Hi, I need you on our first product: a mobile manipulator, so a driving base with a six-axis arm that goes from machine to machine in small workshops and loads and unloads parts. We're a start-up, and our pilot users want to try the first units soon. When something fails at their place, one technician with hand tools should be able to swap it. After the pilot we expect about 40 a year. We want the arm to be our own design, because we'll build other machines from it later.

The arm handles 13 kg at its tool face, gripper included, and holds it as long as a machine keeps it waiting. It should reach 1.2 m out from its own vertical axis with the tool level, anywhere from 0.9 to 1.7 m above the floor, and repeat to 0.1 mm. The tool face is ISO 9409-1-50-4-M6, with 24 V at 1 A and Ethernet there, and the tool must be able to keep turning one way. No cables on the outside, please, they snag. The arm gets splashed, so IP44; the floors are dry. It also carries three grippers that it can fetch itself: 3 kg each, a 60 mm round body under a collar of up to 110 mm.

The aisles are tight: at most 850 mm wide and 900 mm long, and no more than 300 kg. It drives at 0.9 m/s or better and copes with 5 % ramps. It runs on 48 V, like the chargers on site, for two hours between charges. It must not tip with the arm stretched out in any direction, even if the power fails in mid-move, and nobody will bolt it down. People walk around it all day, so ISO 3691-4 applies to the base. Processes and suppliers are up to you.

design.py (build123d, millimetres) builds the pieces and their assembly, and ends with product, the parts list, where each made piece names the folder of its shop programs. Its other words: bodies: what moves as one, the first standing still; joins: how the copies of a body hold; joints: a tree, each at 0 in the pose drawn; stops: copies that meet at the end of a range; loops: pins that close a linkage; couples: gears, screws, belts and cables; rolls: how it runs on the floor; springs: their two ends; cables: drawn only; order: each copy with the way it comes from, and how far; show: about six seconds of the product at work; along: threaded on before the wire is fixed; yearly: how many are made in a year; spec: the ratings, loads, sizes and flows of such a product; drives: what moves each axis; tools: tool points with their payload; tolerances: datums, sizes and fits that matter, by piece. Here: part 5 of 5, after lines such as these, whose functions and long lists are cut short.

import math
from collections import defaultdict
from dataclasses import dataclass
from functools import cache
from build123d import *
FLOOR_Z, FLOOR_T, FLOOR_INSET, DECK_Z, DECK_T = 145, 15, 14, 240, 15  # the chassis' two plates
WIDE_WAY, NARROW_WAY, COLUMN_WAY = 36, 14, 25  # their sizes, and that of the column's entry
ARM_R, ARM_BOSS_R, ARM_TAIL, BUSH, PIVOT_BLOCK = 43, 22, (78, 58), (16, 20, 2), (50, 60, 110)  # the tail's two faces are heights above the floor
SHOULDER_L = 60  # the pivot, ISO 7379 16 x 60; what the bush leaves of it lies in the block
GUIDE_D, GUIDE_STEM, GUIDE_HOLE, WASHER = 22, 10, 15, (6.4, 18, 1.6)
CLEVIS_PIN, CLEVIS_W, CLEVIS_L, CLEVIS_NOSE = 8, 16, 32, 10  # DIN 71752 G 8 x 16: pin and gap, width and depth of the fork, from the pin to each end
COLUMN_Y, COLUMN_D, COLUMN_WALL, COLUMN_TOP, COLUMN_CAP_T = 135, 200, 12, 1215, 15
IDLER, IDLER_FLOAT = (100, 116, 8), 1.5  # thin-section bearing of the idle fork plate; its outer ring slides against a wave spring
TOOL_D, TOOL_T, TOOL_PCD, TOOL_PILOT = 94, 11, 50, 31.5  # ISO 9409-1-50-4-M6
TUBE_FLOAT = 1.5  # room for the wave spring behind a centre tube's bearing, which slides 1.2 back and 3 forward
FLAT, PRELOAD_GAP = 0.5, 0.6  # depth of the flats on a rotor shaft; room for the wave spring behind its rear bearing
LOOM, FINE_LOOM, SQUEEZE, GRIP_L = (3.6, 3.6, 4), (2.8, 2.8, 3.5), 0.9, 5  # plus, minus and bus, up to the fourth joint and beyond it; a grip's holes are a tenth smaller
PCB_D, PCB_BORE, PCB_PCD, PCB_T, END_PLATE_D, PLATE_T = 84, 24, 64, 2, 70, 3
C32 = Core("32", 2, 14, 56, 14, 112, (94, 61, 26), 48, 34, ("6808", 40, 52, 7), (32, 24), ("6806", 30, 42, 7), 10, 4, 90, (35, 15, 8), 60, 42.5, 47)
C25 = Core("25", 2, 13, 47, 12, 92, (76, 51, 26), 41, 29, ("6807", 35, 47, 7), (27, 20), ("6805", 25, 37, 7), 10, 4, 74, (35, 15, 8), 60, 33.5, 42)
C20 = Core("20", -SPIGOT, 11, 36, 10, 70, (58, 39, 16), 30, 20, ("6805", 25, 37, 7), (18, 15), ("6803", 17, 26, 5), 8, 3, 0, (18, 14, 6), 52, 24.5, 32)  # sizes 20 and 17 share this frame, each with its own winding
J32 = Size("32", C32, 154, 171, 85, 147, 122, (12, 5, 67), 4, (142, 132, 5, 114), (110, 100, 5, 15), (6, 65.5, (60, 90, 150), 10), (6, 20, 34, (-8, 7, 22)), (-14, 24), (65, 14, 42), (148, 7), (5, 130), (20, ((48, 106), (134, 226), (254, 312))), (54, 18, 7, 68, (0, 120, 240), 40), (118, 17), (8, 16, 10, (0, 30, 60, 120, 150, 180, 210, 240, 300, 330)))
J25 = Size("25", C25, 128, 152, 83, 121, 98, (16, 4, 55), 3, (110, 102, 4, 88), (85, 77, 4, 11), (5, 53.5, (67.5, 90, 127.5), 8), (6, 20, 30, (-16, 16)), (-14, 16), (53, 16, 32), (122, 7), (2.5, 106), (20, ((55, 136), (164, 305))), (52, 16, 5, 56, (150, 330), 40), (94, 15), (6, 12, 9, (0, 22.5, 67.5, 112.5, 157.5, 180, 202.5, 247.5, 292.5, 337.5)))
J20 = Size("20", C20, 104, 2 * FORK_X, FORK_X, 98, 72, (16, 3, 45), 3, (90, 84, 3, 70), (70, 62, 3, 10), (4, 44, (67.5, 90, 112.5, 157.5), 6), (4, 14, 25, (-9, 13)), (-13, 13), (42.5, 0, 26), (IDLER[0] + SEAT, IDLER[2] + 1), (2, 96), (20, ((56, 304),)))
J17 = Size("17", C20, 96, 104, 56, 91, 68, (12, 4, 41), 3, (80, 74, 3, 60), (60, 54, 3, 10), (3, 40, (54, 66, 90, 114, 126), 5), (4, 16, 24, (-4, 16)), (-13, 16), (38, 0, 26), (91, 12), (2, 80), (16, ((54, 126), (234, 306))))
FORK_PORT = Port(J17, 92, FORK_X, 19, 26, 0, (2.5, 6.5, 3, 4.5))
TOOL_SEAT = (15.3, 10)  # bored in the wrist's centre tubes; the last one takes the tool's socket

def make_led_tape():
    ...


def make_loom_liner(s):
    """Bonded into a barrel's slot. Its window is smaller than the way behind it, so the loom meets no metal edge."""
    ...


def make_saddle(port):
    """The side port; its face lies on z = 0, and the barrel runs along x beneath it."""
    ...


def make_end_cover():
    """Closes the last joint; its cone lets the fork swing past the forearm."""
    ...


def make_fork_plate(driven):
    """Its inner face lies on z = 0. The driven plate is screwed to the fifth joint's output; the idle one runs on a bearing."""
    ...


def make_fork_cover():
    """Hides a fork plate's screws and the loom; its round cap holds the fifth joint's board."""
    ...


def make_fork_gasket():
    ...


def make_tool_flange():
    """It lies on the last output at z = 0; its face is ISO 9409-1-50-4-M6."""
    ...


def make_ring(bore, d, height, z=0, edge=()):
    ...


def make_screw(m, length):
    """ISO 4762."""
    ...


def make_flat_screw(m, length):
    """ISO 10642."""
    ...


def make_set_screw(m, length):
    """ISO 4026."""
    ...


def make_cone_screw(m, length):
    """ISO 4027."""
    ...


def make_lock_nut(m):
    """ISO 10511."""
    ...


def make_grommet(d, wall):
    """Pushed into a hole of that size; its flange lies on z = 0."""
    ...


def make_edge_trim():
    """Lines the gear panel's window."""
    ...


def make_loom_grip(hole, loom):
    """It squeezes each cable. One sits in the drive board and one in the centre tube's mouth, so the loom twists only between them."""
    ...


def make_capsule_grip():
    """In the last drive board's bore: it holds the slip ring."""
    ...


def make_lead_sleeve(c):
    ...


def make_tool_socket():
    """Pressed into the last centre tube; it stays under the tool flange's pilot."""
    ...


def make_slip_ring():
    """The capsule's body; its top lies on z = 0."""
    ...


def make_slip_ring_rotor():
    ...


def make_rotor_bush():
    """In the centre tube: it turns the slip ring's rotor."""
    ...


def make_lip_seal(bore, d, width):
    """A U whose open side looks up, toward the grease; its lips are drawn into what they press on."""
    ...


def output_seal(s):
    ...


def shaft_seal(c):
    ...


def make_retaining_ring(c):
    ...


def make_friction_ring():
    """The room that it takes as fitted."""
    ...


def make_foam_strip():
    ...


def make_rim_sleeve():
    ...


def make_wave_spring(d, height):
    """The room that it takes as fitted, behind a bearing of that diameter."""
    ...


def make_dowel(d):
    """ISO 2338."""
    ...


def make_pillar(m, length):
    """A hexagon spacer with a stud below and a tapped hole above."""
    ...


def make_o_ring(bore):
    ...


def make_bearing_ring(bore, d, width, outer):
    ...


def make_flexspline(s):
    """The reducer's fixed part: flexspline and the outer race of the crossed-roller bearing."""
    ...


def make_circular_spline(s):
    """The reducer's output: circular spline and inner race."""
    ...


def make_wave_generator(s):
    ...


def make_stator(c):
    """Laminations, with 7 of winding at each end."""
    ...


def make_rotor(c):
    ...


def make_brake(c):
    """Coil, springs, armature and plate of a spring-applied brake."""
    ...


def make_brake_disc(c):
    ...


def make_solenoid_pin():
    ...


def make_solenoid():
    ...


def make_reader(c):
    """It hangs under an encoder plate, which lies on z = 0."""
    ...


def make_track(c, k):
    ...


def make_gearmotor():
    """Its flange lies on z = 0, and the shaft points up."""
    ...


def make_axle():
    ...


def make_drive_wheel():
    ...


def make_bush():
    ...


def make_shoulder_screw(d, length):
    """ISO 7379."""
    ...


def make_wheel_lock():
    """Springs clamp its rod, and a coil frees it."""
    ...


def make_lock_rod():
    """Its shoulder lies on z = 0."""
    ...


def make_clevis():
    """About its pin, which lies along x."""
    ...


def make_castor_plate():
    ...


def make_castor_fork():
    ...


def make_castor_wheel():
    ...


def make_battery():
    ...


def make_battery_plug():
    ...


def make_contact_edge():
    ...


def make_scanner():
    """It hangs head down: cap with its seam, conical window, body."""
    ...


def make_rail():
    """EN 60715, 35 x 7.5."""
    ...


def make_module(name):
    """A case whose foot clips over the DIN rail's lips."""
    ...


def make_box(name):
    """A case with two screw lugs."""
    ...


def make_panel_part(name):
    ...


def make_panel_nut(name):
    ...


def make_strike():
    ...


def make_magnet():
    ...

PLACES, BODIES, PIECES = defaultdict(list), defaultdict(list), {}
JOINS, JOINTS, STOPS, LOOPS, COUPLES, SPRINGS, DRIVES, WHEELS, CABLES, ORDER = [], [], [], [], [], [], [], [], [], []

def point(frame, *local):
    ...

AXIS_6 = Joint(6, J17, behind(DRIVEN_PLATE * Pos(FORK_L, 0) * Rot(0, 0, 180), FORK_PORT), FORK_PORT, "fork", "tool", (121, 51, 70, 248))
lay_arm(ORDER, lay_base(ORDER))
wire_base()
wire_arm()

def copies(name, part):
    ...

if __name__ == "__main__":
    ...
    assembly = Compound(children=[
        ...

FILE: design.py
        *copies("Loom liner 17", make_loom_liner(J17)),  # Loom liner 17
        *copies("Saddle 17", make_saddle(FORK_PORT)),  # Saddle 17
        *copies("End cover", make_end_cover()),  # End cover
        *copies("Driven plate", make_fork_plate(driven=True)),  # Driven plate
        *copies("Idle plate", make_fork_plate(driven=False)),  # Idle plate
        *copies("Fork gasket", make_fork_gasket()),  # Fork gasket
        *copies("Fork cover", make_fork_cover()),  # Fork cover
        *copies("Tool flange", make_tool_flange()),  # Tool flange
        *copies("Grommet 36", make_grommet(WIDE_WAY, FLOOR_T)),  # Grommet 36
        *copies("Grommet 14", make_grommet(NARROW_WAY, FLOOR_T)),  # Grommet 14
        *copies("Castor plate", make_castor_plate()),  # Castor plate
        *copies("Castor fork", make_castor_fork()),  # Castor fork
        *copies("Castor wheel", make_castor_wheel()),  # Castor wheel
        *copies("Pivot bush", make_bush()),  # Pivot bush
        *copies("Wheel gearmotor", make_gearmotor()),  # Wheel gearmotor
        *copies("Wheel axle", make_axle()),  # Wheel axle
        *copies("Drive wheel", make_drive_wheel()),  # Drive wheel
        *copies("Axle washer", make_ring(8.4, 24, 2)),  # Axle washer
        *copies("Pivot screw", make_shoulder_screw(BUSH[0], SHOULDER_L)),  # Pivot screw
        *copies("Stop washer", make_ring(*WASHER)),  # Stop washer
        *copies("Wheel lock", make_wheel_lock()),  # Wheel lock
        *copies("Lock rod", make_lock_rod()),  # Lock rod
        *copies("Clevis", make_clevis()),  # Clevis
        *copies("Clevis pin", make_shoulder_screw(CLEVIS_PIN, CLEVIS_W)),  # Clevis pin
        *copies("Foam strip", make_foam_strip()),  # Foam strip
        *copies("Battery", make_battery()),  # Battery
        *copies("Battery plug", make_battery_plug()),  # Battery plug
        *copies("Contact edge", make_contact_edge()),  # Contact edge
        *copies("Rim sleeve", make_rim_sleeve()),  # Rim sleeve
        *copies("Light tape", make_led_tape()),  # Light tape
        *copies("Magnet", make_magnet()),  # Magnet
        *copies("Strike", make_strike()),  # Strike
        *copies("Scanner", make_scanner()),  # Scanner
        *copies("Computer", make_box("Computer")),  # Computer
        *copies("Wheel drive", make_box("Wheel drive")),  # Wheel drive
        *copies("Brake chopper", make_box("Brake chopper")),  # Brake chopper
        *copies("Charging diode", make_box("Charging diode")),  # Charging diode
        *copies("Inertial sensor", make_box("Inertial sensor")),  # Inertial sensor
        *copies("Edge trim", make_edge_trim()),  # Edge trim
        *copies("DIN rail", make_rail()),  # DIN rail
        *copies("Main fuse", make_module("Main fuse")),  # Main fuse
        *copies("Contactor", make_module("Contactor")),  # Contactor
        *copies("Terminal block", make_module("Terminal block")),  # Terminal block
        *copies("Converter", make_module("Converter")),  # Converter
        *copies("Safety PLC", make_module("Safety PLC")),  # Safety PLC
        *copies("Safety radio", make_module("Safety radio")),  # Safety radio
        *copies("End clamp", make_module("End clamp")),  # End clamp
        *copies("Grommet 25", make_grommet(COLUMN_WAY, COLUMN_WALL)),  # Grommet 25
        *copies("Charging plug", make_panel_part("Charging plug")),  # Charging plug
        *copies("Charging plug nut", make_panel_nut("Charging plug")),  # Charging plug nut
        *copies("Stop button", make_panel_part("Stop button")),  # Stop button
        *copies("Stop button nut", make_panel_nut("Stop button")),  # Stop button nut
        *copies("Release button", make_panel_part("Release button")),  # Release button
        *copies("Release button nut", make_panel_nut("Release button")),  # Release button nut
        *copies("Isolator", make_panel_part("Isolator")),  # Isolator
        *copies("Isolator nut", make_panel_nut("Isolator")),  # Isolator nut
        *copies("Earth socket", make_panel_part("Earth socket")),  # Earth socket
        *copies("Earth socket nut", make_panel_nut("Earth socket")),  # Earth socket nut
        *copies("Service socket", make_panel_part("Service socket")),  # Service socket
        *copies("Service socket nut", make_panel_nut("Service socket")),  # Service socket nut
        *copies("Power plug", make_panel_part("Power plug")),  # Power plug
        *copies("Stator 32", make_stator(C32)),  # Stator 32
        *copies("Rotor 32", make_rotor(C32)),  # Rotor 32
        *copies("Wave spring 32", make_wave_spring(C32.bearing[2], PRELOAD_GAP)),  # Wave spring 32
        *copies("Tube spring 32", make_wave_spring(C32.tube_bearing[2], TUBE_FLOAT)),  # Tube spring 32
        *copies("Lead sleeve 32", make_lead_sleeve(C32)),  # Lead sleeve 32
        *copies("Flexspline 32", make_flexspline(J32)),  # Flexspline 32
        *copies("Circular spline 32", make_circular_spline(J32)),  # Circular spline 32
        *copies("Wave generator 32", make_wave_generator(J32)),  # Wave generator 32
        *copies("Retaining ring 32", make_retaining_ring(C32)),  # Retaining ring 32
        *copies("Brake disc 32", make_brake_disc(C32)),  # Brake disc 32
        *copies("Brake 32", make_brake(C32)),  # Brake 32
        *copies("Motor track 32", make_track(C32, 0)),  # Motor track 32
        *copies("Encoder 32", make_reader(C32)),  # Encoder 32
        *copies("Output track 32", make_track(C32, 1)),  # Output track 32
        *copies("Loom grip", make_loom_grip(PCB_BORE, LOOM)),  # Loom grip
        *copies("Loom grip fine", make_loom_grip(PCB_BORE, FINE_LOOM)),  # Loom grip fine
        *copies("Loom grip 20", make_loom_grip(C25.tube[1], LOOM)),  # Loom grip 20
        *copies("Loom grip 20 fine", make_loom_grip(C25.tube[1], FINE_LOOM)),  # Loom grip 20 fine
        *copies("Loom grip 15 fine", make_loom_grip(TOOL_SEAT[0], FINE_LOOM)),  # Loom grip 15 fine
        *copies("Stator 25", make_stator(C25)),  # Stator 25
        *copies("Rotor 25", make_rotor(C25)),  # Rotor 25
        *copies("Wave spring 25", make_wave_spring(C25.bearing[2], PRELOAD_GAP)),  # Wave spring 25
        *copies("Tube spring 25", make_wave_spring(C25.tube_bearing[2], TUBE_FLOAT)),  # Tube spring 25
        *copies("Lead sleeve 25", make_lead_sleeve(C25)),  # Lead sleeve 25
        *copies("Flexspline 25", make_flexspline(J25)),  # Flexspline 25
        *copies("Circular spline 25", make_circular_spline(J25)),  # Circular spline 25
        *copies("Wave generator 25", make_wave_generator(J25)),  # Wave generator 25
        *copies("Retaining ring 25", make_retaining_ring(C25)),  # Retaining ring 25
        *copies("Brake disc 25", make_brake_disc(C25)),  # Brake disc 25
        *copies("Brake 25", make_brake(C25)),  # Brake 25
        *copies("Motor track 25", make_track(C25, 0)),  # Motor track 25
        *copies("Encoder 25", make_reader(C25)),  # Encoder 25
        *copies("Output track 25", make_track(C25, 1)),  # Output track 25
        *copies("Stator 20", make_stator(C20)),  # Stator 20
        *copies("Rotor 20", make_rotor(C20)),  # Rotor 20

        *copies("Wave spring 20", make_wave_spring(C20.bearing[2], PRELOAD_GAP)),  # Wave spring 20
        *copies("Tube spring 20", make_wave_spring(C20.tube_bearing[2], TUBE_FLOAT)),  # Tube spring 20
        *copies("Lead sleeve 20", make_lead_sleeve(C20)),  # Lead sleeve 20
        *copies("Flexspline 20", make_flexspline(J20)),  # Flexspline 20
        *copies("Circular spline 20", make_circular_spline(J20)),  # Circular spline 20
        *copies("Wave generator 20", make_wave_generator(J20)),  # Wave generator 20
        *copies("Retaining ring 20", make_retaining_ring(C20)),  # Retaining ring 20
        *copies("Friction ring 20", make_friction_ring()),  # Friction ring 20
        *copies("Solenoid", make_solenoid()),  # Solenoid
        *copies("Solenoid pin", make_solenoid_pin()),  # Solenoid pin
        *copies("Motor track 20", make_track(C20, 0)),  # Motor track 20
        *copies("Encoder 20", make_reader(C20)),  # Encoder 20
        *copies("Output track 20", make_track(C20, 1)),  # Output track 20
        *copies("Stator 17", make_stator(C20)),  # Stator 17
        *copies("Rotor 17", make_rotor(C20)),  # Rotor 17
        *copies("Flexspline 17", make_flexspline(J17)),  # Flexspline 17
        *copies("Circular spline 17", make_circular_spline(J17)),  # Circular spline 17
        *copies("Wave generator 17", make_wave_generator(J17)),  # Wave generator 17
        *copies("Friction ring 17", make_friction_ring()),  # Friction ring 17
        *copies("Rotor bush", make_rotor_bush()),  # Rotor bush
        *copies("Capsule grip", make_capsule_grip()),  # Capsule grip
        *copies("Slip ring", make_slip_ring()),  # Slip ring
        *copies("Slip ring rotor", make_slip_ring_rotor()),  # Slip ring rotor
        *copies("Tool socket", make_tool_socket()),  # Tool socket
        *copies("Idler spring", make_wave_spring(IDLER[1], IDLER_FLOAT)),  # Idler spring
        *copies("Bearing 6803 inner", make_bearing_ring(*C20.tube_bearing[1:], outer=False)),  # Bearing 6803 inner
        *copies("Bearing 6803 outer", make_bearing_ring(*C20.tube_bearing[1:], outer=True)),  # Bearing 6803 outer
        *copies("Bearing 6805 inner", make_bearing_ring(*C20.bearing[1:], outer=False)),  # Bearing 6805 inner
        *copies("Bearing 6805 outer", make_bearing_ring(*C20.bearing[1:], outer=True)),  # Bearing 6805 outer
        *copies("Bearing 6806 inner", make_bearing_ring(*C32.tube_bearing[1:], outer=False)),  # Bearing 6806 inner
        *copies("Bearing 6806 outer", make_bearing_ring(*C32.tube_bearing[1:], outer=True)),  # Bearing 6806 outer
        *copies("Bearing 6807 inner", make_bearing_ring(*C25.bearing[1:], outer=False)),  # Bearing 6807 inner
        *copies("Bearing 6807 outer", make_bearing_ring(*C25.bearing[1:], outer=True)),  # Bearing 6807 outer
        *copies("Bearing 6808 inner", make_bearing_ring(*C32.bearing[1:], outer=False)),  # Bearing 6808 inner
        *copies("Bearing 6808 outer", make_bearing_ring(*C32.bearing[1:], outer=True)),  # Bearing 6808 outer
        *copies("Bearing thin inner", make_bearing_ring(*IDLER, outer=False)),  # Bearing thin inner
        *copies("Bearing thin outer", make_bearing_ring(*IDLER, outer=True)),  # Bearing thin outer
        *copies("Cone screw M6x12", make_cone_screw(6, 12)),  # Cone screw M6x12
        *copies("Cone screw M8x16", make_cone_screw(8, 16)),  # Cone screw M8x16
        *copies("Dowel 3x10", make_dowel(3)),  # Dowel 3x10
        *copies("Dowel 4x10", make_dowel(4)),  # Dowel 4x10
        *copies("Dowel 5x12", make_dowel(5)),  # Dowel 5x12
        *copies("Dowel 6x16", make_dowel(6)),  # Dowel 6x16
        *copies("Flat screw M3x8", make_flat_screw(3, 8)),  # Flat screw M3x8
        *copies("Flat screw M3x10", make_flat_screw(3, 10)),  # Flat screw M3x10
        *copies("Flat screw M4x10", make_flat_screw(4, 10)),  # Flat screw M4x10
        *copies("Flat screw M4x12", make_flat_screw(4, 12)),  # Flat screw M4x12
        *copies("Flat screw M10x30", make_flat_screw(10, 30)),  # Flat screw M10x30
        *copies("Lip seal 32", make_lip_seal(*shaft_seal(C20))),  # Lip seal 32
        *copies("Lip seal 42", make_lip_seal(*shaft_seal(C25))),  # Lip seal 42
        *copies("Lip seal 47", make_lip_seal(*shaft_seal(C32))),  # Lip seal 47
        *copies("Lip seal 91", make_lip_seal(*output_seal(J17))),  # Lip seal 91
        *copies("Lip seal 98", make_lip_seal(*output_seal(J20))),  # Lip seal 98
        *copies("Lip seal 121", make_lip_seal(*output_seal(J25))),  # Lip seal 121
        *copies("Lip seal 147", make_lip_seal(*output_seal(J32))),  # Lip seal 147
        *copies("Lock nut", make_lock_nut(4)),  # Lock nut
        *copies("Lock nut M6", make_lock_nut(6)),  # Lock nut M6
        *copies("O-ring 89", make_o_ring(89)),  # O-ring 89
        *copies("O-ring 120", make_o_ring(120)),  # O-ring 120
        *copies("O-ring 146", make_o_ring(146)),  # O-ring 146
        *copies("Pillar M3x6", make_pillar(3, 6)),  # Pillar M3x6
        *copies("Pillar M3x8", make_pillar(3, 8)),  # Pillar M3x8
        *copies("Pillar M3x14", make_pillar(3, 14)),  # Pillar M3x14
        *copies("Pillar M3x18", make_pillar(3, 18)),  # Pillar M3x18
        *copies("Pillar M3x40", make_pillar(3, 40)),  # Pillar M3x40
        *copies("Pillar M4x15", make_pillar(4, 15)),  # Pillar M4x15
        *copies("Pillar M4x35", make_pillar(4, 35)),  # Pillar M4x35
        *copies("Screw M2.5x6", make_screw(2.5, 6)),  # Screw M2.5x6
        *copies("Screw M2.5x12", make_screw(2.5, 12)),  # Screw M2.5x12
        *copies("Screw M3x6", make_screw(3, 6)),  # Screw M3x6
        *copies("Screw M3x8", make_screw(3, 8)),  # Screw M3x8
        *copies("Screw M3x10", make_screw(3, 10)),  # Screw M3x10
        *copies("Screw M3x14", make_screw(3, 14)),  # Screw M3x14
        *copies("Screw M3x16", make_screw(3, 16)),  # Screw M3x16
        *copies("Screw M3x20", make_screw(3, 20)),  # Screw M3x20
        *copies("Screw M3x25", make_screw(3, 25)),  # Screw M3x25
        *copies("Screw M4x10", make_screw(4, 10)),  # Screw M4x10
        *copies("Screw M4x12", make_screw(4, 12)),  # Screw M4x12
        *copies("Screw M4x14", make_screw(4, 14)),  # Screw M4x14
        *copies("Screw M4x16", make_screw(4, 16)),  # Screw M4x16
        *copies("Screw M4x22", make_screw(4, 22)),  # Screw M4x22
        *copies("Screw M4x30", make_screw(4, 30)),  # Screw M4x30
        *copies("Screw M5x10", make_screw(5, 10)),  # Screw M5x10
        *copies("Screw M5x12", make_screw(5, 12)),  # Screw M5x12
        *copies("Screw M5x16", make_screw(5, 16)),  # Screw M5x16
        *copies("Screw M5x20", make_screw(5, 20)),  # Screw M5x20
        *copies("Screw M5x25", make_screw(5, 25)),  # Screw M5x25
        *copies("Screw M5x35", make_screw(5, 35)),  # Screw M5x35
        *copies("Screw M5x50", make_screw(5, 50)),  # Screw M5x50
        *copies("Screw M6x10", make_screw(6, 10)),  # Screw M6x10
        *copies("Screw M6x12", make_screw(6, 12)),  # Screw M6x12
        *copies("Screw M6x20", make_screw(6, 20)),  # Screw M6x20
        *copies("Screw M6x25", make_screw(6, 25)),  # Screw M6x25
        *copies("Screw M6x30", make_screw(6, 30)),  # Screw M6x30
        *copies("Screw M6x40", make_screw(6, 40)),  # Screw M6x40
        *copies("Screw M8x20", make_screw(8, 20)),  # Screw M8x20
        *copies("Screw M8x25", make_screw(8, 25)),  # Screw M8x25
        *copies("Screw M8x30", make_screw(8, 30)),  # Screw M8x30
        *copies("Screw M8x60", make_screw(8, 60)),  # Screw M8x60
        *copies("Screw M10x30", make_screw(10, 30)),  # Screw M10x30
        *copies("Screw M10x35", make_screw(10, 35)),  # Screw M10x35
        *copies("Screw M10x40", make_screw(10, 40)),  # Screw M10x40
        *copies("Screw M10x50", make_screw(10, 50)),  # Screw M10x50
        *copies("Set screw M3x5", make_set_screw(3, 5)),  # Set screw M3x5
        *copies("Set screw M4x6", make_set_screw(4, 6)),  # Set screw M4x6
        *copies("Set screw M4x8", make_set_screw(4, 8)),  # Set screw M4x8
    ])

product = {
    "name": "Mobile manipulator with a six-axis arm",
    "yearly": 40,
    "pieces": PIECES,
    "bodies": {**BODIES, "base": []},
    "joins": JOINS,
    "joints": JOINTS,
    "stops": STOPS,
    "loops": LOOPS,
    "couples": COUPLES,
    "springs": SPRINGS,
    "rolls": {"along": [0, -1, 0], "wheels": WHEELS},
    "drives": DRIVES,
    "tools": [{"on": "Tool flange-1", "at": point(AXIS_6.at, 0, 0, -TOOL_T), "payload_kg": 13}],
    # Rails:
    #   48 V, 63 A: battery, main fuse, isolator, two contactors in series, terminal block. The charging plug (58.4 V at most) joins it behind the fuse, through a fused diode that keeps its pins dead.
    #     Its fused branches: the arm's bridges (4 mm2 thin-wall, 2.5 in the wrist, ring lugs on 50 A terminals; 32 A slow, for 9 A mean and 45 A briefly, to which the controller holds all six),
    #     two wheel drives (30 A peak each), brake chopper (from 60 V), the pedestal's plug (10 A). A shoulder motor draws 25 A at its peak, on 1.5 mm2 PTFE leads.
    #   48 V auxiliary, 4 A: fed ahead of the contactors, through its own fuse and the bus cable, for the drive boards' logic, the arm's brakes and the tool.
    #   24 V, 10 A: converter, fed ahead of the contactors, for computer, safety PLC, radio and the wheel drives' logic and brakes; through the PLC the scanners, buttons, coils and wheel locks (0.5 A each); through the computer the lights and the inertial sensor.
    #   12 V, 5 V and 3.3 V, 0.5 A each: made on each drive board for its gates, its two encoders and its chips. 24 V, 1 A: made there too; the sixth board gives it, with the bus, to the tool socket through the slip ring.
    # Each arm motor (three phase wires and a thermistor), brake or solenoid and encoder has its lead to the drive board of its own joint.
    # Each wheel's motor and brake share one cable to its drive; its encoder has another.
    # Both stop buttons, the scanners' fields, the contact edge, the radio and the switches of the wheel locks and of the charging plug are inputs of the safety PLC.
    #   The wheels get no torque while a lead is plugged in. The PLC frees the wheel locks only while the arm is drawn in, and lets the arm out only when both report shut.
    # A stop is of category 1: the drives ramp down and set their brakes, and after 0.5 s the PLC opens both contactors and both safety channels.
    #   Either channel alone takes the gates' supply from all eight drives and drops the arm's brakes. Only if the supply fails do the brakes close at speed, and then they slip.
    # While the release button is held, the PLC closes the channels but not the contactors: the brakes of the wheels, or of one chosen joint, lift without drive power, and the shorted winding damps the joint.
    # The controller holds the tool to 1 m/s, and axis 1 to the 150 N m that the tyres hold against turning on the spot; the base drives only with the arm drawn in.
    #   It lowers the shoulder no faster than its 484 N m can stop it in 0.4 s, which the PLC watches.
    # Each scanner sends its ranges to the computer by Ethernet; with the inertial sensor and the wheels' encoders they locate the base. The battery reports current and charge by CAN, and the robot parks at 15 %.
    # The bus runs from the computer through the PLC and the wheel drives, and up the column from board to board, into each board's "bus in" and out of its "bus out"; the last feeds the slip ring. The earth socket is wired to the frame.
    "cables": CABLES,
    "tolerances": {"together": [["Upper tube", "Shoulder flange"], ["Upper tube", "Elbow flange"], ["Forearm tube", "Forearm flange"], ["Forearm tube", "Wrist flange"]]},
    "order": ORDER,
    "show": [
        {"light": True, "move": {"axis 1": 180, "axis 2": 25, "axis 3": -30, "axis 5": -40}, "seconds": 2},
        {"move": {"roll": 400}, "seconds": 1.5},
        {"move": {"axis 2": 4, "axis 3": -49, "axis 5": 0, "axis 6": 90}, "seconds": 1},
        {"move": {"axis 2": 25, "axis 3": -30, "axis 5": -40}, "seconds": 0.7},
        {"move": {"axis 1": 90, "axis 2": -15, "axis 3": 30, "axis 4": 90, "axis 5": 75, "axis 6": 270}, "seconds": 1.5},
    ],
    "spec": {"grams": 250000, "volts": 48, "ip": 44},  # IP44 is the arm's alone; the base is for dry floors, open underneath and at the slot
}
